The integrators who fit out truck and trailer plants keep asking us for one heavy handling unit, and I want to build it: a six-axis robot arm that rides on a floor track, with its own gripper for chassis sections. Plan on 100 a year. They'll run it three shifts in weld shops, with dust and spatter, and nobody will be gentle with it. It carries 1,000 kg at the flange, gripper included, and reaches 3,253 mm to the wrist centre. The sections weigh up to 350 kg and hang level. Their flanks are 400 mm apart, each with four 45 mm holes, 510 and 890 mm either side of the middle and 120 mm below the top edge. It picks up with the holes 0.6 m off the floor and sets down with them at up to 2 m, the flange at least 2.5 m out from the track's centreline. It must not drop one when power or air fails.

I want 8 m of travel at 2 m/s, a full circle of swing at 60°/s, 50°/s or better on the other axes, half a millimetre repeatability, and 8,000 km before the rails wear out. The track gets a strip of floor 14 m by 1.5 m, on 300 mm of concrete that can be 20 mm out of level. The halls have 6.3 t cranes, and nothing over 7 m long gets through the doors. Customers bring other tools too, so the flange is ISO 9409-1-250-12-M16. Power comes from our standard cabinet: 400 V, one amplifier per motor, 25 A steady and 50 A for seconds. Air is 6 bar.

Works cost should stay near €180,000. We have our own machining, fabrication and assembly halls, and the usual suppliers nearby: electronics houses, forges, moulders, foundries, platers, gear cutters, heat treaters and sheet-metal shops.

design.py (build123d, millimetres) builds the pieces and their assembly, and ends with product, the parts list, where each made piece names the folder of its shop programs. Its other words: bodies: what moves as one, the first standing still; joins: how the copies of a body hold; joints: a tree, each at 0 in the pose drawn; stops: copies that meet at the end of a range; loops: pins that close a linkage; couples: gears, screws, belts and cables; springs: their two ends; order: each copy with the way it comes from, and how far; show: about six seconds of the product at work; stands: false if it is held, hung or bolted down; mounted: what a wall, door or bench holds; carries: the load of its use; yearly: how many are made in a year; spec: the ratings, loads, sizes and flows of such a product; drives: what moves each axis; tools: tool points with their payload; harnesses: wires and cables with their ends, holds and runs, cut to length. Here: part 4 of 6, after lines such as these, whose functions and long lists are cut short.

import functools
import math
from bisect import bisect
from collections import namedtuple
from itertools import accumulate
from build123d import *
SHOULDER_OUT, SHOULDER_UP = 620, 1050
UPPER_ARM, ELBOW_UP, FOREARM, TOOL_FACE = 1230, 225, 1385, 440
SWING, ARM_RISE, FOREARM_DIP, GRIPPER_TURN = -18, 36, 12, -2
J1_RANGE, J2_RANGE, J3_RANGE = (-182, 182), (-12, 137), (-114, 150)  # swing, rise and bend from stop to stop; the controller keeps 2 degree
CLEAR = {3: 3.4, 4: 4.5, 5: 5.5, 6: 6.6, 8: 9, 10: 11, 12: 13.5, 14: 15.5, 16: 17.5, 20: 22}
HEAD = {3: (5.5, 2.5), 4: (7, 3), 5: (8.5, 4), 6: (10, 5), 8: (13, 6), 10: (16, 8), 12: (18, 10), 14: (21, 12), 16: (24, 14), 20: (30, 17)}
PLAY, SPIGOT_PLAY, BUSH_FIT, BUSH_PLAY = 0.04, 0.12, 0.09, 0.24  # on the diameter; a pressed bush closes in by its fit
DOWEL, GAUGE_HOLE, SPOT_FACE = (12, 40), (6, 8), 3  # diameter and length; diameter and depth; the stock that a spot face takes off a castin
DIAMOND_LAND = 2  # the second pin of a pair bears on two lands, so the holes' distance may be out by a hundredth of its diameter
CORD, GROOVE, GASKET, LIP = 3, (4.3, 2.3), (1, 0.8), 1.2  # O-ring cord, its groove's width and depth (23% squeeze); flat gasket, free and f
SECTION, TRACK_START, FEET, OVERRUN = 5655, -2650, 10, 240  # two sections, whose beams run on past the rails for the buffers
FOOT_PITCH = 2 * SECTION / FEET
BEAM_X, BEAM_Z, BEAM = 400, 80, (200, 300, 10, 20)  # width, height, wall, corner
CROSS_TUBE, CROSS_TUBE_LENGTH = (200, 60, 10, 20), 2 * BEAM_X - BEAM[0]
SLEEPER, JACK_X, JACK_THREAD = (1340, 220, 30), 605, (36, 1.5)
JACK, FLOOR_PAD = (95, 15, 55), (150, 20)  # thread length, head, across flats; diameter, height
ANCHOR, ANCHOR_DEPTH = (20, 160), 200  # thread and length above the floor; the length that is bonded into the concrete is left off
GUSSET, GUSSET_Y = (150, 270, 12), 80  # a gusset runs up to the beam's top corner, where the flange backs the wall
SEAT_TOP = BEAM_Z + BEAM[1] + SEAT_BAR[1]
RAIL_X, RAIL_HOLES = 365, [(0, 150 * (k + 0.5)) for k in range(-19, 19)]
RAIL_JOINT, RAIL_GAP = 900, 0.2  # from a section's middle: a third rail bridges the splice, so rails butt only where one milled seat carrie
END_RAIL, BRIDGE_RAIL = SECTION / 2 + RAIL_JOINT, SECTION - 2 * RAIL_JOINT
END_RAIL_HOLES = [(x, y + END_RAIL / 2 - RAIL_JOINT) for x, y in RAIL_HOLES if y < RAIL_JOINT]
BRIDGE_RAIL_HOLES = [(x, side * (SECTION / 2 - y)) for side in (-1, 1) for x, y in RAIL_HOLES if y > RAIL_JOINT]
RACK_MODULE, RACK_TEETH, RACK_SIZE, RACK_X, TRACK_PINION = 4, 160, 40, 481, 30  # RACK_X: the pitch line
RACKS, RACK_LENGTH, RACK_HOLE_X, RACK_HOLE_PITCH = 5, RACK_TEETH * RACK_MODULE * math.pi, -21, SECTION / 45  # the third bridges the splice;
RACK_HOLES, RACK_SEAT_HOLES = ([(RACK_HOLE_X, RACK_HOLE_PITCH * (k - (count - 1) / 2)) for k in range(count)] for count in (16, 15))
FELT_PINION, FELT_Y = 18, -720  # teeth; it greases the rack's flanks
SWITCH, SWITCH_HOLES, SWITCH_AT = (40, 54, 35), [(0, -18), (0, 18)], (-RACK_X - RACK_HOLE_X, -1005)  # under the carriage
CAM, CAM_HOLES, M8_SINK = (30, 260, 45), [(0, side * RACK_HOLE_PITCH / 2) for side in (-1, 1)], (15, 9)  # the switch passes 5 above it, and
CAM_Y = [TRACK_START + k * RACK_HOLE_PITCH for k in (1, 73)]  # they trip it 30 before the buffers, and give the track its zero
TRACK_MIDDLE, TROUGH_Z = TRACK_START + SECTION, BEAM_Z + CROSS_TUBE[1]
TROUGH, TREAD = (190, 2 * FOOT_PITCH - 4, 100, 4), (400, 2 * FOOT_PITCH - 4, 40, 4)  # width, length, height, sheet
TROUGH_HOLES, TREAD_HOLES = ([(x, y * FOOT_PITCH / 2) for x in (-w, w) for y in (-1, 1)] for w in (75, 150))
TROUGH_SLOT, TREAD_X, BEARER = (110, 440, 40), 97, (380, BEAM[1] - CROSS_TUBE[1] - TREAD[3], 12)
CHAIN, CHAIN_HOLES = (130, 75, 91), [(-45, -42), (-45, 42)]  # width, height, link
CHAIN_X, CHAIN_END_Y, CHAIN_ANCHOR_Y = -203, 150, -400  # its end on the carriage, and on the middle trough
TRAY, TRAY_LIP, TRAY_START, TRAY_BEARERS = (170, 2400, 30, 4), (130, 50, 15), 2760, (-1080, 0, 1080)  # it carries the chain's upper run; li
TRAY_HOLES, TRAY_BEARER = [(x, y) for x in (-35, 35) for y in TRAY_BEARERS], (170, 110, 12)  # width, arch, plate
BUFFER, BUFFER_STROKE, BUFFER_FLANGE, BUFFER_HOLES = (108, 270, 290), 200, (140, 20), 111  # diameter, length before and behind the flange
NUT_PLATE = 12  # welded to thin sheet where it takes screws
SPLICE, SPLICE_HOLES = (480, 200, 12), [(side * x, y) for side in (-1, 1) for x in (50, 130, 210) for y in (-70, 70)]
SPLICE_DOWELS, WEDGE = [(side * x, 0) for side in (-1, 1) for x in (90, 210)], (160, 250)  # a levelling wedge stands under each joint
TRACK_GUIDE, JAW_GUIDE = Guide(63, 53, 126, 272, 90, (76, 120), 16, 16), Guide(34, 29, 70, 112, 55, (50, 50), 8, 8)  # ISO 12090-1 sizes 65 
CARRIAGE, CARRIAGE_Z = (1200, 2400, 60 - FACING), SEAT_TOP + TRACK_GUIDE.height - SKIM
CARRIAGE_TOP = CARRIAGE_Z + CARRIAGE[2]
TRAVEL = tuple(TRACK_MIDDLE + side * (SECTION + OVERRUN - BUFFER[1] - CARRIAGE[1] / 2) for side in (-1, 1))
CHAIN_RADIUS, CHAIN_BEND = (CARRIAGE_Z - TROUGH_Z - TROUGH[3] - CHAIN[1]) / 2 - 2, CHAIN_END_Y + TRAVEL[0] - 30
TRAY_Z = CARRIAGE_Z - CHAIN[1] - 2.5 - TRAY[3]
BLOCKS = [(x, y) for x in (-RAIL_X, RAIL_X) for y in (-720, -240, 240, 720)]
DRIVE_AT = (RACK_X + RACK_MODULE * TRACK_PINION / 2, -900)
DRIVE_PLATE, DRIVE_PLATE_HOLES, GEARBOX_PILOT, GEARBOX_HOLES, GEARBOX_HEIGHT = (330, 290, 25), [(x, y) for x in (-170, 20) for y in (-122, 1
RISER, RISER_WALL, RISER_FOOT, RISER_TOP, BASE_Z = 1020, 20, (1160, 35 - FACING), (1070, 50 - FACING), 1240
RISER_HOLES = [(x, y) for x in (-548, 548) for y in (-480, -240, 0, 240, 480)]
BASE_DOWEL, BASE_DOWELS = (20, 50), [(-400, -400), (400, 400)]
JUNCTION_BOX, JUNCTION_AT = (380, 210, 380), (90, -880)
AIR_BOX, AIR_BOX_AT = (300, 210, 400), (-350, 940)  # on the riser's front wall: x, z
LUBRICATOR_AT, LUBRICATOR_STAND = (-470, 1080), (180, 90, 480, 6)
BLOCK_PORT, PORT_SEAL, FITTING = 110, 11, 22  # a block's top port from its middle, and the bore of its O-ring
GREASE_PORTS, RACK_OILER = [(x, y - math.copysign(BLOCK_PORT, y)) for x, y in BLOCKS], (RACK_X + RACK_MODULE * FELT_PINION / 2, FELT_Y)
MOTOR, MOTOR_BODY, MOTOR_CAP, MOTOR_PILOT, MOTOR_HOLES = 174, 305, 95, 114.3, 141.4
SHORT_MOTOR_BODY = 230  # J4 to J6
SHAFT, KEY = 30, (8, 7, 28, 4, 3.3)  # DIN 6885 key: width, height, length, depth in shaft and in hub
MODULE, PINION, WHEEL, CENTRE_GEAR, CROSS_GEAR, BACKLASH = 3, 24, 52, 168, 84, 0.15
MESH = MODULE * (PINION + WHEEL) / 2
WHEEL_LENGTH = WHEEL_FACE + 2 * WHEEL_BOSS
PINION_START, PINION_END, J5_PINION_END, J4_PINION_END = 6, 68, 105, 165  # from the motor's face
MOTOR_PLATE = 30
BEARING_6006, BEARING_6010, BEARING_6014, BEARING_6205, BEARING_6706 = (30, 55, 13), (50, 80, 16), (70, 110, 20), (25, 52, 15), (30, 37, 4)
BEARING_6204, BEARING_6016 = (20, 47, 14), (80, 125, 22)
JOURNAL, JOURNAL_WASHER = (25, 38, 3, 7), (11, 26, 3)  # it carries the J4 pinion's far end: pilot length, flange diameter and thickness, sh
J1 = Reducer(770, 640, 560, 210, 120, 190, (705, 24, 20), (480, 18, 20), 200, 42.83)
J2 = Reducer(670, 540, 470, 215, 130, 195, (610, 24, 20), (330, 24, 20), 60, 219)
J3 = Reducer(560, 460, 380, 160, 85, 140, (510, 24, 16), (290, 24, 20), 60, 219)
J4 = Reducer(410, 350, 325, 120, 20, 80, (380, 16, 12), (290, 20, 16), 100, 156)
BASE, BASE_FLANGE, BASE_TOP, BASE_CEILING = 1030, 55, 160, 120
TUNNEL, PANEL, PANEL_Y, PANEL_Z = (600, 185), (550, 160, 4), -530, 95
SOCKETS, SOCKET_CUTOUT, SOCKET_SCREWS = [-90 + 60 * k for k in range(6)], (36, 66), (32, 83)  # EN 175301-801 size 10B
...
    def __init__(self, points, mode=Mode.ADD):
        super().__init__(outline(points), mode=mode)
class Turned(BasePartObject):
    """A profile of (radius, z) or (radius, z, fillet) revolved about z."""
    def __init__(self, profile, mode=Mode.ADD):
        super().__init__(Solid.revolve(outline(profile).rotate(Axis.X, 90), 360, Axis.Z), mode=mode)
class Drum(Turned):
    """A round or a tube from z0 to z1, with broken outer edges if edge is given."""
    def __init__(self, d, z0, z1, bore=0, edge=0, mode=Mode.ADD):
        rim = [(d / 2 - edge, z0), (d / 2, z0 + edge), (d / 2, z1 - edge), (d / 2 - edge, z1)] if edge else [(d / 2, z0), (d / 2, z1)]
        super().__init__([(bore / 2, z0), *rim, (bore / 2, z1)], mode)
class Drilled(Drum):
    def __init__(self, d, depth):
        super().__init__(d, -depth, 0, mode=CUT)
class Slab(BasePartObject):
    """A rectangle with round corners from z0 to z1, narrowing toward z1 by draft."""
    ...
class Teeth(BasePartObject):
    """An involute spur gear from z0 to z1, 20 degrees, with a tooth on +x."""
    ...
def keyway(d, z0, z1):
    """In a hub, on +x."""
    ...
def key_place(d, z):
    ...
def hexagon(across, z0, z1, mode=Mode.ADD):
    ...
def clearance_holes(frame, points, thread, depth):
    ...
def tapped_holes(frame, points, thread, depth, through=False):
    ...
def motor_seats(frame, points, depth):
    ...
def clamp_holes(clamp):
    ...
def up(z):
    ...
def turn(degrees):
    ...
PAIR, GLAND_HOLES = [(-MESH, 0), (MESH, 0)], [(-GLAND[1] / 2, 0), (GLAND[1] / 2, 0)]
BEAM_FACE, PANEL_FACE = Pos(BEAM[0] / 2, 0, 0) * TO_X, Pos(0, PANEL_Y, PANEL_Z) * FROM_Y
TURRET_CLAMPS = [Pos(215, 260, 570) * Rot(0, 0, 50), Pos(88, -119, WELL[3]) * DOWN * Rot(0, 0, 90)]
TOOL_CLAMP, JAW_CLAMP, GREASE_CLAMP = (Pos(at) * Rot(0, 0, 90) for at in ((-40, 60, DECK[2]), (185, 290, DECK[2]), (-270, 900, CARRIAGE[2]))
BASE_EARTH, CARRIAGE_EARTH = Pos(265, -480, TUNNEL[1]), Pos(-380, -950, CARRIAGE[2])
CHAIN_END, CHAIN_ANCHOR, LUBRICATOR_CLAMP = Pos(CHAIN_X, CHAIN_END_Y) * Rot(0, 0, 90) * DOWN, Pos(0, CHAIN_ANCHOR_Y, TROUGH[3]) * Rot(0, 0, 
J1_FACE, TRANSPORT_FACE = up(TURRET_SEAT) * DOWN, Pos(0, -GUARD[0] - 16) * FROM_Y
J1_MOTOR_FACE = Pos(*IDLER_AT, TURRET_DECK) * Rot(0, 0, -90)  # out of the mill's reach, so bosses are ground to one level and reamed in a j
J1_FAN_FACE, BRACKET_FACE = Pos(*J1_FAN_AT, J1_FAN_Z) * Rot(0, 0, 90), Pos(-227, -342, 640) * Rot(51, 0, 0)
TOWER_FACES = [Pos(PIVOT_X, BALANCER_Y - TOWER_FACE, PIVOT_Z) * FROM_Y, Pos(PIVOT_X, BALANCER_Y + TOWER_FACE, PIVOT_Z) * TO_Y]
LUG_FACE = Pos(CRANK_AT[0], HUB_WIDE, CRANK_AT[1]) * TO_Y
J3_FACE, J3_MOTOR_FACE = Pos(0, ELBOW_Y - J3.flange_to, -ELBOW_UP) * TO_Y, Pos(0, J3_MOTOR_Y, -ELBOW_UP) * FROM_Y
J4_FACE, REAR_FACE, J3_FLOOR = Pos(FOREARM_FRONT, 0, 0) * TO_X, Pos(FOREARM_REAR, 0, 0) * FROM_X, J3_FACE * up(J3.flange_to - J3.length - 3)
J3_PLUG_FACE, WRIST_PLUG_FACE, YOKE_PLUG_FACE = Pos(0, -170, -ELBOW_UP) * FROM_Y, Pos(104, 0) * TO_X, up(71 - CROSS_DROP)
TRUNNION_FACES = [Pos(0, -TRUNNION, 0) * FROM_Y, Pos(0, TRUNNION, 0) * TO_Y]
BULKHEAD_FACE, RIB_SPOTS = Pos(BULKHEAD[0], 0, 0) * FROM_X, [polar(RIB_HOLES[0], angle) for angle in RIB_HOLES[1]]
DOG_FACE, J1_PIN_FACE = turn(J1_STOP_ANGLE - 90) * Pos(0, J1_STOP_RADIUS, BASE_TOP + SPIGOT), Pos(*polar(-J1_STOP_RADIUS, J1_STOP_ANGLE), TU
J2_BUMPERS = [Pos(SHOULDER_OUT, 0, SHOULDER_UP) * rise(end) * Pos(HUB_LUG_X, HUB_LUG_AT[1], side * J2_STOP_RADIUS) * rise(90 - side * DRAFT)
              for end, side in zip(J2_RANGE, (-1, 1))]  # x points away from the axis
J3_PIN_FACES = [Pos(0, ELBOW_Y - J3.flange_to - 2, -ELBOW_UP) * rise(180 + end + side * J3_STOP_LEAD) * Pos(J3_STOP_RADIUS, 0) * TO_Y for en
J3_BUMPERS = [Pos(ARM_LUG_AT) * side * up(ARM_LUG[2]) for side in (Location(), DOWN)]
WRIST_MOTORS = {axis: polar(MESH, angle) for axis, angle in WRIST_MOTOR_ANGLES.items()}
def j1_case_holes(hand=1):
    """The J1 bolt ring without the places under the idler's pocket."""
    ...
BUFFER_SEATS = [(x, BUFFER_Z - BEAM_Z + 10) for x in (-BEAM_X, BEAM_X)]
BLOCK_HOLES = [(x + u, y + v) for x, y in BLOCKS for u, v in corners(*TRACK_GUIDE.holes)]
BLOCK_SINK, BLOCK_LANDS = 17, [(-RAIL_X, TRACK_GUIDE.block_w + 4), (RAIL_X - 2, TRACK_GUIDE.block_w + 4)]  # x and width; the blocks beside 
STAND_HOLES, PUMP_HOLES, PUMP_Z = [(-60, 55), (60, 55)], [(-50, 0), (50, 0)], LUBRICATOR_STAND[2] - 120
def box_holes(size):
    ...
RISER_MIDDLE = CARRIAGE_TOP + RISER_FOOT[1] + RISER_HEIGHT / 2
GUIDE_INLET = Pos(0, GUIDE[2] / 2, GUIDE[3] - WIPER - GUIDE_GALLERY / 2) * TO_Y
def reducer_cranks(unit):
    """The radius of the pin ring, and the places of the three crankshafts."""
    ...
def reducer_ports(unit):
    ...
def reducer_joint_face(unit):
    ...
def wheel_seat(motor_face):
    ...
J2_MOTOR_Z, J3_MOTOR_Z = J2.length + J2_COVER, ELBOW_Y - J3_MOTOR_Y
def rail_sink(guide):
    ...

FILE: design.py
def make_wedge():
    with BuildPart() as wedge:
        Slab(*WEDGE, 0, 30, 6)
        Slab(WEDGE[0] - 20, WEDGE[1] - 30, 30, 55)
        Slab(*WEDGE, 55, BEAM_Z, 6)
        with Locations(Pos(WEDGE[0] / 2 - 10, 0, 42) * TO_X):  # the head of its screw
            Drum(22, 0, 16, edge=1)
    return wedge.part


def make_rack():
    m, pitch, lean = RACK_MODULE, RACK_MODULE * math.pi, math.tan(math.radians(20))
    tip, root = pitch / 4 - m * lean - 0.05, pitch / 4 + 1.25 * m * lean - 0.05
    teeth = [p for k in range(RACK_TEETH) for y in [(k + 0.5 - RACK_TEETH / 2) * pitch] for p in ((-1.25 * m, y - root), (m, y - tip), (m, y + tip), (-1.25 * m, y + root))]
    end = RACK_LENGTH / 2 - 0.2
    with BuildPart() as rack:
        with BuildSketch():
            Outline([(m - RACK_SIZE, -end), (-1.25 * m, -end), *teeth, (-1.25 * m, end), (m - RACK_SIZE, end)])
        extrude(amount=RACK_SIZE)
        clearance_holes(up(RACK_SIZE), RACK_HOLES, 8, RACK_SIZE)
        with Locations(*spots(up(RACK_SIZE), RACK_HOLES)):
            Drilled(*M8_SINK)
    return rack.part


GEARBOX_Z = CARRIAGE_TOP + DRIVE_PLATE[2]


def make_gearbox_case():
    with BuildPart() as case:
        Drum(GEARBOX_PILOT - SPIGOT_PLAY, -60, 0, edge=1)
        Slab(195, 195, 0, 18, 15)
        Turned([(0, 18), (97, 18), (97, 130, 5), (88, 140), (88, GEARBOX_HEIGHT - 80), (0, GEARBOX_HEIGHT - 80)])
        Drum(60.06, -60, GEARBOX_HEIGHT, mode=CUT)
        Drum(160, 39.9, 160.1, mode=CUT)
        clearance_holes(up(18), corners(GEARBOX_HOLES), 12, 18)
    return case.part


def make_gearbox_adapter():
    with BuildPart() as adapter:
        Slab(MOTOR + 6, MOTOR + 6, -80, 0, 15)
        motor_seats(up(0), [(0, 0)], 8)
        Drilled(70, 80)
    return adapter.part


def make_gearbox_output():
    z = SEAT_TOP + 2 - GEARBOX_Z
    with BuildPart() as shaft:
        Teeth(RACK_MODULE, TRACK_PINION, z, z + RACK_SIZE)
        Drum(60, z + RACK_SIZE, 40)
        Drum(158, 40, 120)
    return shaft.part


def make_gearbox_input():
    with BuildPart() as sleeve:
        Drum(100, 120.1 - GEARBOX_HEIGHT, 160 - GEARBOX_HEIGHT)
        Drum(60, 160 - GEARBOX_HEIGHT, -PINION_START)
        Drilled(SHAFT, PINION_END + 2)
        keyway(SHAFT, -PINION_END, 0)
    return sleeve.part


def make_buffer():
    d, ahead, behind = BUFFER
    with BuildPart() as buffer:
        Drum(d, -behind, ahead - BUFFER_STROKE - 25, edge=3)
        Slab(BUFFER_FLANGE[0], BUFFER_FLANGE[0], 0, BUFFER_FLANGE[1], 10)
        Drum(35, 0, ahead - 20)  # rod and button, extended
        Drum(56, ahead - 20, ahead, edge=2)
        clearance_holes(up(BUFFER_FLANGE[1]), corners(BUFFER_HOLES), 16, BUFFER_FLANGE[1])
    return buffer.part


def make_jack_screw():
    with BuildPart() as jack:
        Drum(JACK_THREAD[0], 0, JACK[0])
        hexagon(JACK[2], JACK[0], sum(JACK[:2]))
        Drum(CLEAR[ANCHOR[0]], 0, sum(JACK[:2]), mode=CUT)
    return jack.part


def enclosure(size):
    w, d, h = size
    with BuildPart() as box:
        Slab(w, d, 0, h - 22, 6)
        Slab(w + 6, d + 6, h - 22, h, 9)
        Slab(w - 3, d - 3, 1.5, h - 1.5, 4.5, mode=CUT)
        with Locations(*box_holes(size)):
            Slab(34, 30, 0, 4, 4)
        clearance_holes(up(4), box_holes(size), 8, 4)
        with Locations((w / 2 - 40, 0)):  # quarter-turn lock
            Drum(28, h, h + 6, edge=1)
    return box.part


def make_lubricator():
    with BuildPart() as pump:
        with Locations((0, -80)):
            Slab(170, 160, -70, 50, 25)
            Turned([(0, 50), (75, 50), (72, 230), (76, 230), (76, 255, 8), (0, 255)])
        tapped_holes(TO_Y, PUMP_HOLES, 8, 18)
    return pump.part


def make_panel_socket():
    with BuildPart() as socket:  # heavy-duty bulkhead housing, size 10B
        Slab(44, 94, 0, 4, 4)
        Slab(43, 73, 4, 28, 4)
        with Locations(*corners(45, 46)):  # locking levers
            Slab(2, 14, 12, 44)
        Slab(SOCKET_CUTOUT[0] - 1, SOCKET_CUTOUT[1] - 1, -15, 0, 2)
        clearance_holes(up(4), corners(*SOCKET_SCREWS), 4, 4)
    return socket.part


def make_battery_box():
    with BuildPart() as box:
        Slab(110, 104, 0, 75, 8)
        Slab(30, 140, 0, 4, 4)
        with Locations((0, -40)):
            Drum(14, -8, 0)
        with Locations((-30, 0), (30, 0)):
            Drum(20, 75, 83, edge=1)
        clearance_holes(up(4), BATTERY_HOLES, 4, 4)
    return box.part


def make_spacer():
    with BuildPart() as spacer:
        hexagon(5.5, 0, 10)
        Drum(3, -PANEL[2], 0)
        tapped_holes(up(10), [(0, 0)], 3, 6, through=True)
    return spacer.part


def clamp_height(clamp):
    return clamp.bore + 18


def cable_clamp(clamp):
    high = clamp_height(clamp)
    with BuildPart() as block:  # two halves, DIN 3015
        Slab(clamp.width, clamp.span + 20, 0, high - clamp.sunk / 3, 4)
        if clamp.sunk:
            with Locations(*spots(up(high), clamp_holes(clamp))):
                Drilled(HEAD[clamp.screw][0] + 1, clamp.sunk)
        with Locations(up(high / 2) * TO_X):
            Drum(clamp.bore, -clamp.width, clamp.width, mode=CUT)
        clearance_holes(up(high), clamp_holes(clamp), clamp.screw, high)
    return block.part


def chain_run(length, bend):
    """From the clamp behind its end bracket toward -x: side bands and crossbars; the links' joints are left off."""
    wide, high, link = CHAIN
    middle, centre = high / 2 + 2, Pos(-length, 0, high / 2 + 2 + CHAIN_RADIUS)
    links = [Pos(-link * k - 12, 0, middle) for k in range(1, int((length - 24) / link) + 1)]
    links += [centre * Rot(0, angle, 0) * up(0.8 - CHAIN_RADIUS) for angle in range(30, 180, 40) if bend]
    with BuildPart() as chain:
        for y in (-wide / 2, wide / 2 - 10):
            with BuildSketch(Plane.XZ.offset(y)):
                if bend:
                    with Locations((-length, middle + CHAIN_RADIUS)):
                        Circle(CHAIN_RADIUS + high / 2)
                        Circle(CHAIN_RADIUS - high / 2, mode=CUT)
                        Rectangle(400, 400, align=(Align.MIN, Align.CENTER), mode=CUT)
                Outline([(-length, 2), (-25, 2), (-25, high + 2), (-length, high + 2)])
            extrude(amount=10)
        with Locations(*[at * up(side * (high / 2 - 4)) for at in links for side in (-1, 1)]):
            Box(24, wide - 10, 6)
        with Locations((-47, 0)):
            Slab(40, wide - 10, 0, 4)
        clearance_holes(up(4), CHAIN_HOLES, 6, 4)
    return chain.part


CHAIN_RUNS = (TRACK_MIDDLE + CHAIN_ANCHOR_Y - CHAIN_BEND, CHAIN_END_Y - CHAIN_BEND)


def make_energy_chain():
    return chain_run(CHAIN_RUNS[0], True)


def make_energy_chain_upper_run():
    return chain_run(CHAIN_RUNS[1], False)


HOOD_OUTLET = (0, -62, 66)


def make_hood():
    with BuildPart() as hood:  # heavy-duty hood, size 10B, with a side gland
        Slab(43, 73, 28, 98, 6, 2)
        with Locations(Pos(HOOD_OUTLET) * FROM_Y):
            Drum(32, -30, 0, edge=3)
    return hood.part


def make_gland():
    with BuildPart() as gland:
        Turned([(GLAND[0] / 2 - 0.2, -8), (GLAND[0] / 2 - 0.2, 0), (54, 0), (54, 8), (34, 8), (32, 32, 4), (ARM_CLAMP.bore / 2, 32, 3), (ARM_CLAMP.bore / 2, -8, 3)])
        clearance_holes(up(8), GLAND_HOLES, 6, 8)
    return gland.part


CYLINDER_AXIS = TIE[2] - CYLINDER_TIE[2] + JAW_GUIDE.height + JAW_BAR[2] / 2


def make_cylinder_body():
    with BuildPart() as barrel:
        Slab(CYLINDER[0], CYLINDER[1], -2 * CYLINDER_AXIS, 0, 4)
        with Locations(up(-CYLINDER_AXIS) * TO_X):
            Drum(CYLINDER_BORE + 0.1, -JAW_STROKE / 2 - 12, JAW_STROKE / 2 + 12, mode=CUT)
            Drum(CYLINDER_ROD + 0.1, 0, CYLINDER[0], mode=CUT)
        clearance_holes(up(0), corners(*CYLINDER_HOLES), 10, 2 * CYLINDER_AXIS)
    return barrel.part


ROD_SHOULDER = JAW_X - JAW_BAR[0] / 2 - COUPLER[1]


def make_cylinder_rod():
    with BuildPart() as rod:
        Drum(CYLINDER_BORE, JAW_STROKE / 2 - 12, JAW_STROKE / 2 + 12)
        Drum(CYLINDER_ROD, JAW_STROKE / 2, ROD_SHOULDER)
        Drum(ROD_STUD[0], ROD_SHOULDER, ROD_SHOULDER + ROD_STUD[1])
    return rod.part


def make_rod_coupler():
    (d, long), (thread, stud) = COUPLER, ROD_STUD
    with BuildPart() as coupler:  # its ball and slide are left off
        hexagon(24, 0, long)
        Drum(d, 10, long - 10, edge=2)
        Drum(thread, long, long + stud)
        tapped_holes(DOWN, [(0, 0)], thread, stud + 3)
    return coupler.part


def make_valve():
    with BuildPart() as valve:
        Slab(110, 150, 0, 10, 4)
        Slab(110, 105, 10, 60, 4)
        clearance_holes(up(10), VALVE_HOLES, 6, 10)
    return valve.part


def make_sensor():
    wide, deep, high = SENSOR
    with BuildPart() as sensor:
        with BuildSketch(Plane.YZ):  # its bracket
            Outline([(150, 0), (150, 6), (-12, 6, 12), (-12, -200), (-6, -200), (-6, 0, 6)])
        extrude(amount=60, both=True)
        clearance_holes(up(6), SENSOR_HOLES, 6, 6)
        with Locations((0, -12 - deep / 2)):
            Slab(wide, deep, -100 - high, -100, 14)
            Drum(deep - 24, -112 - high, -100 - high, edge=3)
    return sensor.part


def dowel_pin(d, length):
    with BuildPart() as dowel:
        Drum(d, 0, length, edge=d / 10)
    return dowel.part


def diamond_pin(d, length):
    """The lower half is pressed in. The upper half is relieved along x, and bears on two lands across it."""
    with BuildPart() as pin:
        Drum(d - PLAY, 0, length, edge=d / 10)
        with BuildSketch():
            right = [(DIAMOND_LAND / 2, -d / 2), (DIAMOND_LAND / 2, 0.2 - d / 2), (0.35 * d, 0), (DIAMOND_LAND / 2, d / 2 - 0.2), (DIAMOND_LAND / 2, d / 2)]
            Outline(right + [(-x, y) for x, y in right[::-1]])
        extrude(amount=length, mode=Mode.INTERSECT)
        Turned([(0, 0), (0.4 * d, 0), (d / 2, d / 10), (d / 2, length / 2), (0, length / 2)])
    return pin.part


BASE_AT = up(BASE_Z)
TURRET = BASE_AT * Rot(0, 0, SWING)
UPPER = TURRET * Pos(SHOULDER_OUT, 0, SHOULDER_UP) * Rot(0, -ARM_RISE, 0)
FORE = UPPER * Pos(UPPER_ARM, 0, 0) * Rot(0, ARM_RISE + FOREARM_DIP, 0) * up(ELBOW_UP)
WRIST = FORE * Pos(FOREARM, 0, 0)
YOKE = WRIST * Rot(0, -FOREARM_DIP, 0)
TOOL = YOKE * up(-TOOL_FACE) * Rot(0, 0, GRIPPER_TURN - SWING)
FRAME = TOOL * Pos(*DECK_AT, FRAME_TOP)
UNDER_TIES = FRAME * up(-FRAME_TUBE[1] - TIE[2])
BALANCER = TURRET * Pos(PIVOT_X, BALANCER_Y, PIVOT_Z) * Rot(0, 90 - BALANCER_TILT, 0)
DRIVE = Pos(*DRIVE_AT, GEARBOX_Z)
J2_AT = TURRET * Pos(SHOULDER_OUT, 0, SHOULDER_UP) * FROM_Y
J3_AT = FORE * Pos(0, ELBOW_Y, -ELBOW_UP) * FROM_Y
J4_AT = FORE * Pos(J4_OUTPUT, 0, 0) * FROM_X
J5_AT = WRIST * Pos(0, J5_OUTPUT_Y, 0) * TO_Y
J6_AT = YOKE * up(-J6_OUTPUT)
REAR = FORE * REAR_FACE * up(MOTOR_PLATE)
PANEL_AT = BASE_AT * PANEL_FACE

# ---- Where each copy sits, and the order in which it is fitted
COPIES, SCREWS, JOINS, JOINTS, COUPLES, MOTORS = {}, {}, [], [], [], {}
Motor = namedtuple("Motor", "kind number face rear")
BELOW, ABOVE = (0, 0, -1), (0, 0, 1)


def point(frame, *at):
    return [round(v, 3) for v in (frame * Pos(*at or (0, 0, 0))).position]


def way(frame, local=ABOVE):
    return [round(v, 7) for v in (frame * Pos(local)).position - frame.position]


def last(piece, back=0):
    return f"{piece}-{len(COPIES[piece]) - back}"


def names(steps):
    return [name for step in steps for name in step["put"]]


def fit(piece, body_name, places, travel=100, side=ABOVE):
    """Places copies of a piece, and gives the steps that bring them in from that side of their own frames."""
    steps = {}
    for place in places if isinstance(places, list) else [places]:
        COPIES.setdefault(piece, []).append((body_name, place))
        steps.setdefault(tuple(round(v, 3) + 0.0 for v in way(place, side)), {"put": [], "from": way(place, side), "travel": travel})["put"].append(last(piece))
    return list(steps.values())


def joined(how, other, steps):
    JOINS.extend([name, other, how] for name in names(steps))
    return steps


def together(*lists):
    return [{**lists[0][0], "put": [name for steps in lists for name in names(steps)]}]


def by_path(steps, frame, *moves):
    """The last of the steps takes several straight moves, given from its place outward."""
    path = [[round(v, 3) for v in Vector(point(frame, *move)) - frame.position] for move in moves]
    return steps[:-1] + [{"put": steps[-1]["put"], "path": path}]


def group(name, steps, side, travel):
    return [{"group": name, "steps": steps}, {"put": ["@" + name], "from": side, "travel": travel}]


def screws(piece, body_name, d, length, frame, points, z=0, standard="ISO4762"):
    SCREWS[piece] = (standard, d, length)
    return fit(piece, body_name, spots(frame, points, z), length + 5)


def end_screw(body_name, face, piece="End screw", length=25):
    return fit("End washer", body_name, face, 10) + screws(piece, body_name, 10, length, face, [(0, 0)], 3)


def bearing(size, place, inner, outer, travel=60, side=ABOVE):
    """inner and outer: the body, and the copy that the ring is pressed on or into; a ring without one floats."""
    rings = [(fit(f"Bearing {size} {which}", body_name, place, travel, side), seat) for which, (body_name, seat) in (("inner", inner), ("outer", outer))]
    return together(*(joined("press", seat, steps) if seat else steps for steps, seat in rings))


def clip_on(d, body_name, shaft, place, travel, side=ABOVE):
    return joined("snap", shaft, fit(f"Circlip {d}", body_name, place, travel, side))


def key(body_name, frame, d, z):
    return fit("Key", body_name, frame * key_place(d, z), 12)


def hinge(name, on, frame, moves=None, span=None):
    JOINTS.append({"name": name, "type": "hinge", "on": on, "moves": moves or name, "at": point(frame), "axis": way(frame), **({"range": list(span)} if span else {})})


def couple(follows, drive, ratio, between, **more):
    COUPLES.append({"follows": follows, "drive": drive, "ratio": ratio, "between": between, **more})


def meshing(direction, teeth, mate_teeth, mate_phase=0):
    """The turn that puts a gear in mesh when it lies in that direction from its mate."""
    return direction + 180 + 180 / teeth + (direction - mate_phase) * mate_teeth / teeth


def reducer(axis, unit, case, carrier, side, shaft_turn=0, travel=300):
    """case and carrier: body and frame."""
    part, long = f"{axis} reducer ", unit.length
    sunk = up(-GROOVE[1] / 2)
    face_seal = fit(part + "face O-ring", case[0], case[1] * up(long) * sunk) if unit is J2 else fit(part + "face O-ring", carrier[0], carrier[1] * DOWN * sunk) if unit is J4 else []
    if unit is J4:
        face_seal += fit(part + "cover", case[0], case[1] * up(long)) + fit(part + "input seal", case[0], case[1] * up(long))
    ports = [step for piece, port, sunk_by in zip(("Plug", "Grease nipple"), reducer_ports(unit), (1, 0)) for step in fit(piece, case[0], case[1] * port * up(-sunk_by), 20)]
    return together(fit(part + "case", *case, travel, side), fit(part + "carrier", *carrier), fit(part + "seal", case[0], case[1] * up(10)),
                    fit(part + "main bearing", case[0], case[1] * up(20)), fit(part + "rear bearing", case[0], case[1] * up(0.68 * long)),
                    fit(part + "disc", carrier[0], [carrier[1] * up(f * long) for f in (0.43, 0.55)]), fit(part + "planet", carrier[0], spots(carrier[1], reducer_cranks(unit)[1])),
                    fit(part + "input", f"{axis} input", case[1] * turn(shaft_turn)), fit(part + "O-ring", case[0], case[1] * reducer_joint_face(unit) * sunk), face_seal) + ports


def motor_unit(name, on, face, stator_turn, rotor_turn):
    kind, long = ("Short motor", SHORT_MOTOR_BODY) if name[:2] in WRIST_MOTORS else ("Motor", MOTOR_BODY)
    case = face * turn(stator_turn)
    rear = case * up(long)
    parts = {"stator": case * up(35), "bearing": [case * up(8.5), rear * up(-34.5)], "brake": rear * up(-83), "encoder": rear, "cap": rear, "O-ring": case * up(GROOVE[1] / 2)}
    steps = together(fit(f"{kind} case", on, case, 90), *(fit(f"{kind} {part}", on, place) for part, place in parts.items()), fit(f"{kind} rotor", name, face * turn(rotor_turn)))
    hinge(name, on, face)
    MOTORS[name] = Motor(kind, len(COPIES[f"{kind} case"]), case, rear)
    return steps


def motor_screws(name, on):
    """The two that stand over the bearing in the wrist motor plate are shorter, and stay 5 mm off it."""
    face = MOTORS[name].face
    short = [at for at in corners(MOTOR_HOLES) if math.dist(point(face, *at), point(REAR)) < BEARING_6006[1]]
    steps = screws("Motor screw", on, 12, 35, face, [at for at in corners(MOTOR_HOLES) if at not in short], 18)
    return steps + (screws("Inner motor screw", on, 12, 30, face, short, 18) if short else [])


def outboard_bearing(body_name, face, screw, length):
    """The long J4 pinion runs in the bulkhead too, which leaves 40 N m of bending on the motor's shaft at peak torque."""
    steps = joined("press", "J4 pinion-1", fit("Pinion journal", body_name, face, 30))
    steps += bearing(6204, face * up(JOURNAL[3]), (body_name, "Pinion journal-1"), ("forearm", None), 20)
    washer = face * up(JOURNAL[3] + BEARING_6204[2])
    return steps + fit("Journal washer", body_name, washer, 10) + screws(screw, body_name, 10, length, washer, [(0, 0)], JOURNAL_WASHER[2])


def geared_motor(name, on, face, direction, stator_turn, driven, gear, gear_phase=0, kind=("Pinion", PINION_END, "End screw", 25)):
    """A motor with its pinion, in that direction from the wheel that it drives; face: the motors' plane on the wheel's axis."""
    at, phase = face * Pos(*polar(MESH, direction)), meshing(direction, PINION, WHEEL, gear_phase)
    steps = motor_unit(name, on, at, stator_turn, phase) + fit(kind[0], name, at * turn(phase), 70, BELOW)
    steps += (outboard_bearing if name == "J4 motor" else end_screw)(name, at * up(-kind[1]) * DOWN, *kind[2:])
    couple(name, driven, -WHEEL / PINION, [last(kind[0]), gear])
    steps = group(name, steps, way(face), kind[1] + (40 if name == "J4 motor" else 20))
    if name != "J1 motor B":
        return steps + motor_screws(name, on)
    steps = by_path(steps, face, (0, 0, 38), (12, 0, 0), (0, 0, 59), (2 * MESH - 12, 0, 0), (0, 0, 600))  # it stands under the arch
    inner, outer = (screws("Motor screw", on, 12, 35, at, corners(MOTOR_HOLES)[k:k + 2], 18) for k in (0, 2))
    return steps + by_path(inner, face, (0, 0, 40), (-130, 0, 0), (0, 0, 900)) + outer


HOLDS, EARTHS = {}, {}


def clamp_on(hold, body_name, face, size):
    kind, high = next(kind for kind, clamp in CLAMPS.items() if clamp is size), clamp_height(size)
    steps = fit(f"{kind} clamp", body_name, face, 20)
    HOLDS[hold] = (last(f"{kind} clamp"), face * up(high / 2) * FROM_X)
    return steps + screws(f"{kind} clamp screw", body_name, size.screw, 5 * round((high - size.sunk + 1.7 * size.screw) / 5), face, clamp_holes(size), high - size.sunk)

def gland_on(hold, face):
    steps = fit("Gland", "upper arm", face * up(COVER_SHEET), 20)
    HOLDS[hold] = (last("Gland"), face * up(COVER_SHEET + 12))
    return steps + screws("Cover screw", "upper arm", 6, 16, face, GLAND_HOLES, COVER_SHEET + 8)


def nipples(body_name, face, points):
    return fit("Grease nipple", body_name, spots(face, points), 20)


def earth_screw(name, body_name, face):
    """It clamps a ring terminal on bare metal."""
    steps = screws("Earth screw", body_name, 8, 12, face, [(0, 0)], 2, "ISO4017")
    EARTHS[name] = (last("Earth screw"), face)
    return steps


def stretched_on(piece, shaft, body_name, groove):
    """An O-ring, opened over its shaft into the groove."""
    return [{"put": names(joined("press", last(shaft), fit(piece, body_name, groove * up(GROOVE[0] / 2)))), "in_place": "opened"}]


def plugs(body_name, face, points, sunk):
    return fit("Plug", body_name, spots(face, points, -sunk), 20)


def grease_ports(body_name, face, points):
    """A nipple, and a plug that lets out air or spent grease."""
    return nipples(body_name, face, points[:1]) + plugs(body_name, face, points[1:], 0)


def bumpers(body_name, faces):
    return fit("Bumper stud", body_name, [face * up(BUMPER_STUD[2]) for face in faces], 25) + fit("Bumper", body_name, faces, 20)


def dowels(body_name, seat, face, points, piece="Dowel", size=DOWEL):
    """Pressed half way into the copy seat."""
    return joined("press", seat, fit(piece, body_name, spots(face, points, -size[1] / 2), size[1]))


def pin_pair(body_name, seat, face, points, pieces=("Dowel", "Diamond pin"), size=DOWEL):
    """A round dowel locates, and a diamond pin clocks; its lands stand across the line between them."""
    (x0, y0), (x1, y1) = points
    second = face * Pos(x1, y1) * turn(math.degrees(math.atan2(y1 - y0, x1 - x0)))
    return dowels(body_name, seat, face, points[:1], pieces[0], size) + dowels(body_name, seat, second, [(0, 0)], pieces[1], size)


def fan(body_name, face):
    return fit("Fan", body_name, face, 60) + screws("Fan screw", body_name, 6, 12, face, FAN_HOLES, 4)


def track_rail(piece, place, holes):
    return fit(piece, "bed", place) + screws("Rail screw", "bed", TRACK_GUIDE.rail_screw, 55, place, holes, TRACK_GUIDE.rail_h - rail_sink(TRACK_GUIDE))


def track_section(k):
    """A MAG weldment of two beams on five sleepers."""
    middle, steps = TRACK_START + (k + 0.5) * SECTION, []
    stations, sides = [Pos(0, middle + i * FOOT_PITCH) for i in range(-2, 3)], (turn(0), turn(180))
    beams = [f"Beam-{2 * k + 1}", f"Beam-{2 * k + 2}"]
    beam_y = middle + (k - 0.5) * OVERRUN
    steps += fit("Beam", "bed", Pos(BEAM_X, beam_y, BEAM_Z + BEAM[1] / 2) * FROM_Y)
    steps += joined("weld", beams[1], joined("weld", beams[0], fit("Sleeper", "bed", [at * up(BEAM_Z - SLEEPER[2]) for at in stations], 50, BELOW)))
    steps += joined("weld", beams[1], joined("weld", beams[0], fit("Cross tube", "bed", [at * up(BEAM_Z + CROSS_TUBE[1] / 2) * turn(90) * FROM_Y for at in stations], 320, (0, 1, 0))))
    for i, at in enumerate(stations, 1):
        steps += joined("weld", f"Cross tube-{5 * k + i}", fit("Tread bearer", "bed", at * Pos(TREAD_X, BEARER[2] / 2, TROUGH_Z + BEARER[1] / 2) * FROM_Y, 320, (0, 1, 0)))
    steps += fit("Beam", "bed", Pos(-BEAM_X, beam_y, BEAM_Z + BEAM[1] / 2) * turn(180) * FROM_Y, 200, (0, 1, 0))
    for beam, side in zip(beams, sides):
        feet = [at * side * Pos(BEAM_X + BEAM[0] / 2, y + GUSSET[2] / 2, BEAM_Z) * FROM_Y for at in stations for y in (-GUSSET_Y, GUSSET_Y)]
        steps += joined("weld", beam, fit("Foot gusset", "bed", feet, 320, (0, 1, 0)))
        JOINS.extend([name, f"Sleeper-{5 * k + i // 2 + 1}", "weld"] for i, name in enumerate(steps[-1]["put"]))
        for place, which in enumerate(("First", "Middle", "Last"), -1):
            steps += joined("weld", beam, fit(f"{which} rail seat", "bed", Pos(0, middle) * side * Pos(BEAM_X, place * SECTION / 3, SEAT_TOP)))
    end = Pos(0, middle) * turn(180 * k) * Pos(0, -SECTION / 2 - OVERRUN, BEAM_Z - 10) * FROM_Y
    steps += joined("weld", beams[1], joined("weld", beams[0], fit("End plate", "bed", end)))
    steps += fit("Jack screw", "bed", [at * Pos(x, 0, FLOOR_PAD[1]) for at in stations for x in (-JACK_X, JACK_X)])
    for x in (-RAIL_X, RAIL_X):
        steps += track_rail("Track rail", Pos(x, middle, SEAT_TOP) * turn(180 * k) * Pos(0, RAIL_JOINT - END_RAIL / 2), END_RAIL_HOLES)
    for seat in spots(end, BUFFER_SEATS):
        steps += fit("Buffer", "bed", seat * DOWN, BUFFER[2] + 20) + screws("Buffer screw", "bed", 16, 50, seat * DOWN, corners(BUFFER_HOLES), BUFFER_FLANGE[1])
    cam = Pos(SWITCH_AT[0], CAM_Y[k], SEAT_TOP)
    return steps + fit("Limit cam", "bed", cam) + screws("Cam screw", "bed", 8, 50, cam, CAM_HOLES, CAM[2] - M8_SINK[1])


def track():
    """The sections are lined up by their milled seats before the splice is reamed and dowelled; the bridging rails and the racks go on the levelled bed."""
    steps = track_section(0)
    for x, y in BLOCKS:  # their ports point to the carriage's middle
        block = Pos(x, y, SEAT_TOP) * turn(180 * (y > 0))
        steps += fit("Track block", "carriage", block, TRACK_MIDDLE + 1000, (0, -1 if y > 0 else 1, 0)) + fit("Block O-ring", "carriage", block * Pos(0, BLOCK_PORT, TRACK_GUIDE.height - GROOVE[1] + CORD / 2), 20)
    steps += group("far section", track_section(1), [0, 1, 0], 200)
    for side in (turn(90), turn(-90)):
        splice = Pos(0, TRACK_MIDDLE, BEAM_Z + BEAM[1] / 2) * side * Pos(0, -BEAM_X - BEAM[0] / 2) * FROM_Y
        steps += fit("Splice plate", "bed", splice) + screws("Splice screw", "bed", 10, 25, splice, SPLICE_HOLES, SPLICE[2]) + dowels("bed", last("Splice plate"), splice * up(-6), SPLICE_DOWELS)
    feet = [Pos(x, TRACK_START + (k + 0.5) * FOOT_PITCH) for k in range(FEET) for x in (-JACK_X, JACK_X)]
    steps += earth_screw("Bed earth", "bed", splice * up(SPLICE[2])) + fit("Floor pad", "bed", feet, 200, (0, 1, 0))
    steps += fit("Wedge", "bed", [Pos(0, TRACK_MIDDLE) * turn(angle) * Pos(BEAM_X, 0) for angle in (0, 180)], 250, (1, 0, 0))
    steps += fit("Anchor stud", "bed", [at * up(ANCHOR[1]) for at in feet], ANCHOR[1] + ANCHOR_DEPTH) + fit("Anchor nut", "bed", [at * up(FLOOR_PAD[1] + sum(JACK[:2])) for at in feet], 40)
    for x in (-RAIL_X, RAIL_X):
        steps += track_rail("Bridging rail", Pos(x, TRACK_MIDDLE, SEAT_TOP), BRIDGE_RAIL_HOLES)
    for k in range(RACKS):
        rack = Pos(RACK_X, TRACK_START + (k + 0.5) * len(RACK_HOLES) * RACK_HOLE_PITCH, SEAT_TOP)
        steps += fit("Rack", "bed", rack) + screws("Rack screw", "bed", 8, 45, rack, RACK_HOLES, RACK_SIZE - M8_SINK[1])
    trays = [Pos(CHAIN_X, TRAY_START + (k + 0.5) * (TRAY[1] + 2), TRAY_Z) * turn(180 * k) for k in (0, 1)]
    bearers = [tray.position.Y + y for tray in trays for y in TRAY_BEARERS]
    for k in range(FEET // 2):
        y = TRACK_START + (2 * k + 1) * FOOT_PITCH
        trough, tread = Pos(CHAIN_X, y, TROUGH_Z), Pos(TREAD_X, y, BEAM_Z + BEAM[1])
        laid = fit("Trough", "bed", trough, 400)
        welded = fit("Tray bearer", "bed", [Pos(CHAIN_X, at + TRAY_BEARER[2] / 2, TROUGH_Z + TROUGH[3]) * FROM_Y for at in bearers if abs(at - y) < FOOT_PITCH], 120, (0, 1, 0))
        if k == FEET // 4:
            welded += fit("Anchor plate", "bed", trough * CHAIN_ANCHOR * up(-TROUGH[3] - NUT_PLATE), 30, BELOW)
        if welded:
            laid = group(f"trough {k + 1}", laid + joined("weld", last("Trough"), welded), list(ABOVE), 400)
        steps += laid + screws("Trough screw", "bed", 6, 12, trough, TROUGH_HOLES, TROUGH[3])
        steps += fit("Tread cover", "bed", tread * DOWN, 150, BELOW) + screws("Trough screw", "bed", 6, 12, tread, TREAD_HOLES)
    for tray in trays:
        steps += fit("Glide tray", "bed", tray) + fit("Tray screw", "bed", spots(tray, TRAY_HOLES, TRAY[3]), 20)
    return steps


def on_rack(y, teeth):
    """The turn that puts a pinion in mesh at that place of the track."""
    return turn(math.degrees((y - TRACK_START) / (RACK_MODULE * teeth / 2)))


def carriage():
    JOINTS.append({"name": "track", "type": "slide", "on": "bed", "moves": "carriage", "at": [RAIL_X, 0, SEAT_TOP + 30], "axis": [0, 1, 0], "range": list(TRAVEL)})
    steps = fit("Carriage plate", "carriage", up(CARRIAGE_Z)) + energy_chain("Energy chain upper run", "chain end", "carriage", up(CARRIAGE_Z) * CHAIN_END)
    switch, felt = Pos(*SWITCH_AT, CARRIAGE_Z) * DOWN, Pos(*RACK_OILER, SEAT_TOP + 3.5)
    steps += fit("Limit switch", "carriage", switch, 30) + screws("Switch screw", "carriage", 5, 35, switch, SWITCH_HOLES, SWITCH[2] - 10)
    steps += together(fit("Felt axle", "carriage", Pos(*RACK_OILER, CARRIAGE_Z), 30, BELOW), fit("Felt pinion", "felt pinion", felt * on_rack(FELT_Y, FELT_PINION)))
    hinge("felt pinion", "carriage", felt)
    couple("felt pinion", "track", 360 / (math.pi * RACK_MODULE * FELT_PINION), ["Felt pinion-1", "Rack-1"], unit=True)
    steps = group("carriage", steps, list(ABOVE), 150) + screws("Block screw", "carriage", TRACK_GUIDE.screw, 55, up(CARRIAGE_TOP), BLOCK_HOLES, -BLOCK_SINK)
    steps += clamp_on("lubricator lead", "carriage", up(CARRIAGE_TOP) * LUBRICATOR_CLAMP, SMALL_CLAMP) + clamp_on("grease", "carriage", up(CARRIAGE_Z) * GREASE_CLAMP, HOSE_CLAMP)
    steps += earth_screw("Carriage earth", "carriage", up(CARRIAGE_Z) * CARRIAGE_EARTH) + fit("Grease fitting", "carriage", spots(up(CARRIAGE_TOP), [*GREASE_PORTS, RACK_OILER]), 20)
    walls = [turn(90 * k) * Pos(-RISER_WALL / 2, RISER_WALL - RISER / 2, RISER_MIDDLE) * FROM_Y for k in range(4)]
    riser = fit("Riser foot", "carriage", up(CARRIAGE_TOP))
    riser += joined("weld", "Riser top-1", joined("weld", "Riser foot-1", fit("Riser front", "carriage", walls[::2]) + fit("Riser wall", "carriage", walls[1::2])))
    riser += fit("Riser top", "carriage", up(BASE_Z - RISER_TOP[1]))
    JOINS.extend([f"Riser wall-{i}", f"Riser front-{k}", "weld"] for i in (1, 2) for k in (1, 2))
    steps += group("riser", riser, list(ABOVE), 100) + screws("Riser bolt", "carriage", 20, 60, up(CARRIAGE_TOP), RISER_HOLES, RISER_FOOT[1], "ISO4017")
    steps += dowels("carriage", "Riser top-1", BASE_AT, BASE_DOWELS, "Base dowel", BASE_DOWEL)
    stand = Pos(*LUBRICATOR_AT, CARRIAGE_TOP)
    pump = stand * up(PUMP_Z)
    steps += fit("Lubricator stand", "carriage", stand) + screws("Box screw", "carriage", 8, 20, stand, STAND_HOLES, LUBRICATOR_STAND[3])
    steps += fit("Lubricator", "carriage", pump, 250) + screws("Box screw", "carriage", 8, 20, pump * TO_Y, PUMP_HOLES, LUBRICATOR_STAND[3])

    face = DRIVE * up(GEARBOX_HEIGHT) * turn(-45)
    steps += fit("Drive plate", "carriage", DRIVE * up(-DRIVE_PLATE[2])) + screws("Drive plate screw", "carriage", 16, 50, DRIVE, DRIVE_PLATE_HOLES)
    steps += together(fit("Gearbox case", "carriage", DRIVE, 200), fit("Gearbox adapter", "carriage", face), fit("Gearbox output", "track pinion", DRIVE * on_rack(DRIVE_AT[1], TRACK_PINION)), fit("Gearbox input", "track motor", face))
    steps += screws("Motor screw", "carriage", 12, 35, DRIVE, corners(GEARBOX_HOLES), 18)
    steps += motor_unit("track motor", "carriage", face, -90, 0) + motor_screws("track motor", "carriage")
    hinge("track pinion", "carriage", DRIVE)
    couple("track pinion", "track", 360 / (math.pi * RACK_MODULE * TRACK_PINION), ["Gearbox output-1", "Rack-1"], unit=True)
    couple("track motor", "track pinion", 12, ["Gearbox input-1", "Gearbox output-1"], unit=True)

    for piece, size, at in (("Junction box", JUNCTION_BOX, Pos(*JUNCTION_AT, CARRIAGE_TOP)), ("Air box", (AIR_BOX[2], AIR_BOX[0]), Pos(AIR_BOX_AT[0], -RISER / 2, AIR_BOX_AT[1]) * FROM_Y * turn(90))):
        steps += fit(piece, "carriage", at, 60) + screws("Box screw", "carriage", 8, 20, at, box_holes(size), 4)
    return steps


def swivel():
    hinge("J1", "carriage", BASE_AT, "turret", [end - SWING for end in J1_RANGE])
    hinge("J1 input", "turret", TURRET * up(CENTRE_GEAR_Z))
    couple("J1 input", "J1", J1.ratio, ["J1 reducer input-1", "J1 reducer carrier-1"], unit=True)
    steps = fit("Turret", "turret", TURRET) + joined("press", "Turret-1", fit("Pipe seal", "turret", TURRET * up(CHAMBER_TOP), 130, BELOW))
    steps += clamp_on("arch", "turret", TURRET * TURRET_CLAMPS[1], MOTOR_CLAMP)
    steps += joined("press", "Turret-1", fit("Short stop pin", "turret", TURRET * J1_PIN_FACE)) + bumpers("turret", [TURRET * face for face in J2_BUMPERS])
    steps += screws("Transport screw", "turret", 20, 20, TURRET * TRANSPORT_FACE, TRANSPORT_HOLES) + screws("Blanking screw", "turret", 12, 16, TURRET * BRACKET_FACE, BRACKET_HOLES)
    steps += reducer("J1", J1, ("turret", TURRET * up(BASE_TOP)), ("carriage", BASE_AT * up(BASE_TOP)), BELOW)
    steps += screws("J1 case screw", "turret", 20, 100, TURRET * up(BASE_TOP + J1.flange_from) * DOWN, j1_case_holes(-1))
    ceiling = BASE_AT * up(BASE_CEILING)
    dog = BASE_AT * DOG_FACE
    JOINTS.append({"name": "stop dog", "type": "slide", "on": "carriage", "moves": "stop dog", "at": point(dog), "axis": way(dog, (1, 0, 0)), "range": [-DOG_TRAVEL, DOG_TRAVEL]})
    base = fit("Base", "carriage", BASE_AT) + fit("Stop dog", "stop dog", dog) + fit("Dog guide", "carriage", dog, DOG[1] + 10) + screws("Guide screw", "carriage", 16, 85, dog, DOG_GUIDE_HOLES, DOG_GUIDE[2])
    steps += group("base", base, list(BELOW), 100) + screws("Output screw", "carriage", 20, 70, ceiling * DOWN, output_holes(J1))
    pipe = fit("Cable pipe", "carriage", ceiling) + stretched_on("Pipe O-ring", "Cable pipe", "carriage", ceiling * up(PIPE_GROOVE))
    steps += earth_screw("Base earth", "carriage", BASE_AT * BASE_EARTH) + group("cable pipe", pipe, list(BELOW), 520) + screws("Flange screw", "carriage", 8, 25, ceiling * DOWN, ring(PIPE_RING), PIPE_FLANGE[1])

    deck = TURRET * J1_MOTOR_FACE
    face, idler, phase = deck * up(MOTOR_PLATE), deck * up(CENTRE_GEAR_Z + IDLER_FACE - TURRET_DECK), meshing(IDLER_ANGLE, WHEEL, CENTRE_GEAR) + 90
    hinge("J1 idler", "turret", idler)
    couple("J1 idler", "J1 input", -CENTRE_GEAR / WHEEL, ["Idler-1", "J1 reducer input-1"])
    rings = ("turret", "Idler stud-1"), ("J1 idler", "Idler-1")
    spacer = idler * up(-BEARING_6006[2] - IDLER_SPACER)
    gear = fit("Idler", "J1 idler", idler * turn(phase)) + bearing(6006, spacer * up(-BEARING_6006[2]), *rings, 30, BELOW)
    gear += fit("Idler spacer", "turret", spacer) + bearing(6006, idler * up(-BEARING_6006[2]), *rings)
    gear += fit("Idler stud", "turret", deck, 120, BELOW) + fit("Idler shim", "turret", deck * up(-3), 40)
    gear += joined("press", "Idler stud-1", fit("J1 motor plate", "turret", deck)) + end_screw("turret", face)
    steps += pin_pair("turret", "Turret-1", deck, J1_PLATE_DOWELS) + by_path(joined("glue", "Turret-1", fit("J1 gasket", "turret", deck * up(-J1_GASKET[1]))), deck, (0, 0, 300), (700, 0, 0))
    steps += by_path(group("J1 idler", gear, ABOVE, 0), deck, (0, 0, 300), (700, 0, 0))
    steps += by_path(screws("Plate screw", "turret", 10, 45, face, J1_PLATE_HOLES), deck, (0, 0, 300), (700, 0, 0)) + grease_ports("turret", face, [(0, -60), (0, 60)])
    for name, direction, stator_turn in (("J1 motor B", 180, -90), ("J1 motor A", 0, 0)):
        steps += geared_motor(name, "turret", face, direction, stator_turn, "J1 idler", "Idler-1", phase)
    return steps + fan("turret", TURRET * J1_FAN_FACE)


def twin_drive(axis, on, face):
    """The wheel on a reducer's input shaft."""
    hinge(f"{axis} input", on, face)
    return fit("Input wheel", f"{axis} input", face * up(wheel_seat(0)), 50), last("Input wheel")


def shoulder():
    hinge("J2", "turret", UPPER * TO_Y, "upper arm", [ARM_RISE - end for end in J2_RANGE[::-1]])
    couple("J2 input", "J2", -J2.ratio, ["J2 reducer input-1", "J2 reducer carrier-1"], unit=True)
    face = J2_AT * up(J2_MOTOR_Z)
    steps = reducer("J2", J2, ("turret", J2_AT), ("upper arm", UPPER * FROM_Y), ABOVE) + screws("J2 case screw", "turret", 20, 100, J2_AT, ring(J2.case_ring), J2.flange_to)
    wheel_steps, gear = twin_drive("J2", "turret", face)
    steps += wheel_steps + end_screw("J2 input", face * up(wheel_seat(0) + WHEEL_LENGTH))
    steps += fit("J2 motor cover", "turret", J2_AT * up(J2.length)) + screws("J2 cover screw", "turret", 10, 35, J2_AT, ring(J2_COVER_RING), J2.length + 20)
    for name, direction in (("J2 motor A", 0), ("J2 motor B", 180)):
        steps += geared_motor(name, "turret", face, direction, 0, "J2 input", gear)
    steps += grease_ports("turret", face, [(-60, -180), (60, -180)]) + fan("turret", face * Pos(0, J2_FAN_Y))
    arm = fit("Upper arm", "upper arm", UPPER) + bumpers("upper arm", [UPPER * face for face in J3_BUMPERS])
    return steps + group("upper arm", arm, way(UPPER, (0, 1, 0)), 100) + screws("Output screw", "upper arm", 20, 70, UPPER * TO_Y, output_holes(J2), HUB_FLOOR)


def rod_guide(face):
    steps = fit("Rod guide", "balancer", face)
    for mouth, depth in zip((face * up(GUIDE[3]), face * up(-GUIDE[1]) * DOWN), GUIDE_SEATS):
        steps += joined("press", "Rod guide-1", fit("Rod bush", "balancer", mouth * up(-depth), depth + 10) + fit("Rod wiper", "balancer", mouth * up(-WIPER), 20))
    return group("rod guide", steps + nipples("balancer", face * GUIDE_INLET, [(0, 0)]), way(face), GUIDE[1] + 20) + screws("Rod guide screw", "balancer", 10, 40, face, ring(GUIDE_RING), GUIDE[3])


def balancer():
    hinge("balancer", "turret", BALANCER * TO_Y, span=(-2, 36))
    JOINTS.append({"name": "balancer rod", "type": "slide", "on": "balancer", "moves": "balancer rod", "at": point(BALANCER), "axis": way(BALANCER), "range": [-180, 228]})
    shoulder_at, cap, front = BALANCER * up(BALANCER_SPAN - ROD_END), BALANCER * up(BALANCER_FRONT), BALANCER * up(BALANCER_FRONT + BALANCER_CAP)
    seat, rear = BALANCER * up(SPRING_SEAT), BALANCER * up(BALANCER_REAR) * DOWN
    steps = fit("Balancer cap", "balancer", cap) + rod_guide(front)
    steps += fit("Balancer rod", "balancer rod", shoulder_at, 900) + fit("Rod end", "balancer rod", BALANCER * up(BALANCER_SPAN), 70)
    steps += [step for size, spring in zip(("Inner", "Middle", "Outer"), SPRINGS[::-1]) for step in fit(f"{size} spring", "balancer", seat * up(spring.step), 900, BELOW)]
    steps += fit("Spring plate", "balancer rod", seat, 120, BELOW) + fit("Rod nut", "balancer rod", seat * up(NUT_SEAT) * DOWN, 70)
    steps += fit("Balancer tube", "balancer", BALANCER, 880, BELOW) + screws("Cap screw", "balancer", 12, 45, cap, ring(CAP_RING), 24)
    steps += fit("Balancer cover", "balancer", rear) + screws("Rear cover screw", "balancer", 10, 25, rear, ring(REAR_RING), COVER_SHEET) + fit("Breather", "balancer", rear * up(COVER_SHEET), 20)
    steps += joined("press", "Balancer tube-1", fit("Trunnion bush", "balancer", [BALANCER * face for face in TRUNNION_FACES]))
    steps = group("balancer", steps, way(BALANCER, BELOW), 1100)
    for piece, body_name, face in [("Trunnion pin", "turret", TURRET * face) for face in TOWER_FACES] + [("Crank pin", "upper arm", UPPER * LUG_FACE)]:
        steps += fit(piece, body_name, face, 200) + screws("Pin screw", body_name, 8, 30, face, ring(PIN_RING), PIN_FLANGE[1])
    return steps + [step for face in TOWER_FACES for step in nipples("turret", TURRET * face * up(PIN_FLANGE[1]), [(0, 0)])]


def elbow():
    joint, bend = UPPER * Pos(UPPER_ARM, ELBOW_Y, 0), ARM_RISE + FOREARM_DIP
    hinge("J3", "upper arm", joint * TO_Y, "forearm", [end - bend for end in J3_RANGE])
    couple("J3 input", "J3", J3.ratio, ["J3 reducer input-1", "J3 reducer carrier-1"], unit=True)
    face = FORE * J3_MOTOR_FACE
    steps = fit("Forearm", "forearm", FORE) + plugs("forearm", FORE * J3_PLUG_FACE, J3_PLUGS, 0) + plugs("forearm", FORE * J3_FLOOR, [(x, -y) for x, y in J3_PLUGS], 0)
    steps += plugs("forearm", FORE * BULKHEAD_FACE, [(-x, y) for x, y in RIB_SPOTS], 0)
    steps += joined("press", "Forearm-1", fit("Stop pin", "forearm", [FORE * at for at in J3_PIN_FACES]) + fit("Bulkhead seal", "forearm", FORE * BULKHEAD_FACE * up(-BEARING_6014[2] - BULKHEAD_SEAL[2] - 2), 200))
    unit = reducer("J3", J3, ("forearm", J3_AT), ("upper arm", joint * FROM_Y), BELOW)
    wheel_steps, gear = twin_drive("J3", "forearm", face)
    steps += group("J3 reducer", unit + wheel_steps, way(J3_AT, BELOW), 400) + screws("J3 case screw", "forearm", 16, 80, J3_AT * up(J3.flange_from) * DOWN, ring(J3.case_ring))
    outboard = face * up(-MOTOR_PLATE)
    steps += bearing(6205, outboard, ("J3 input", "J3 reducer input-1"), ("forearm", "Forearm-1")) + clip_on(25, "J3 input", "J3 reducer input-1", outboard * up(BEARING_6205[2]), 30)
    for seat, body_name, mouth in (("Forearm-1", "forearm", face), ("J3 reducer carrier-1", "upper arm", joint * TO_Y)):
        steps += joined("press", seat, fit("Sealing cap", body_name, mouth * up(-J3_CAP - 1), 20))
    for name, direction in (("J3 motor A", 0), ("J3 motor B", 180)):
        steps += geared_motor(name, "forearm", face, direction, 0, "J3 input", gear)
    steps = group("forearm", steps + grease_ports("forearm", face, [(0, -60), (0, 60)]), way(J3_AT), 100)
    return steps + screws("Output screw", "upper arm", 20, 70, joint * TO_Y, output_holes(J3), HUB_FLOOR)


def set_screw(body_name, frame, tube, z):
    return fit("Set screw", body_name, frame * Pos(-tube / 2 - 12, 0, z) * FROM_X, 20)
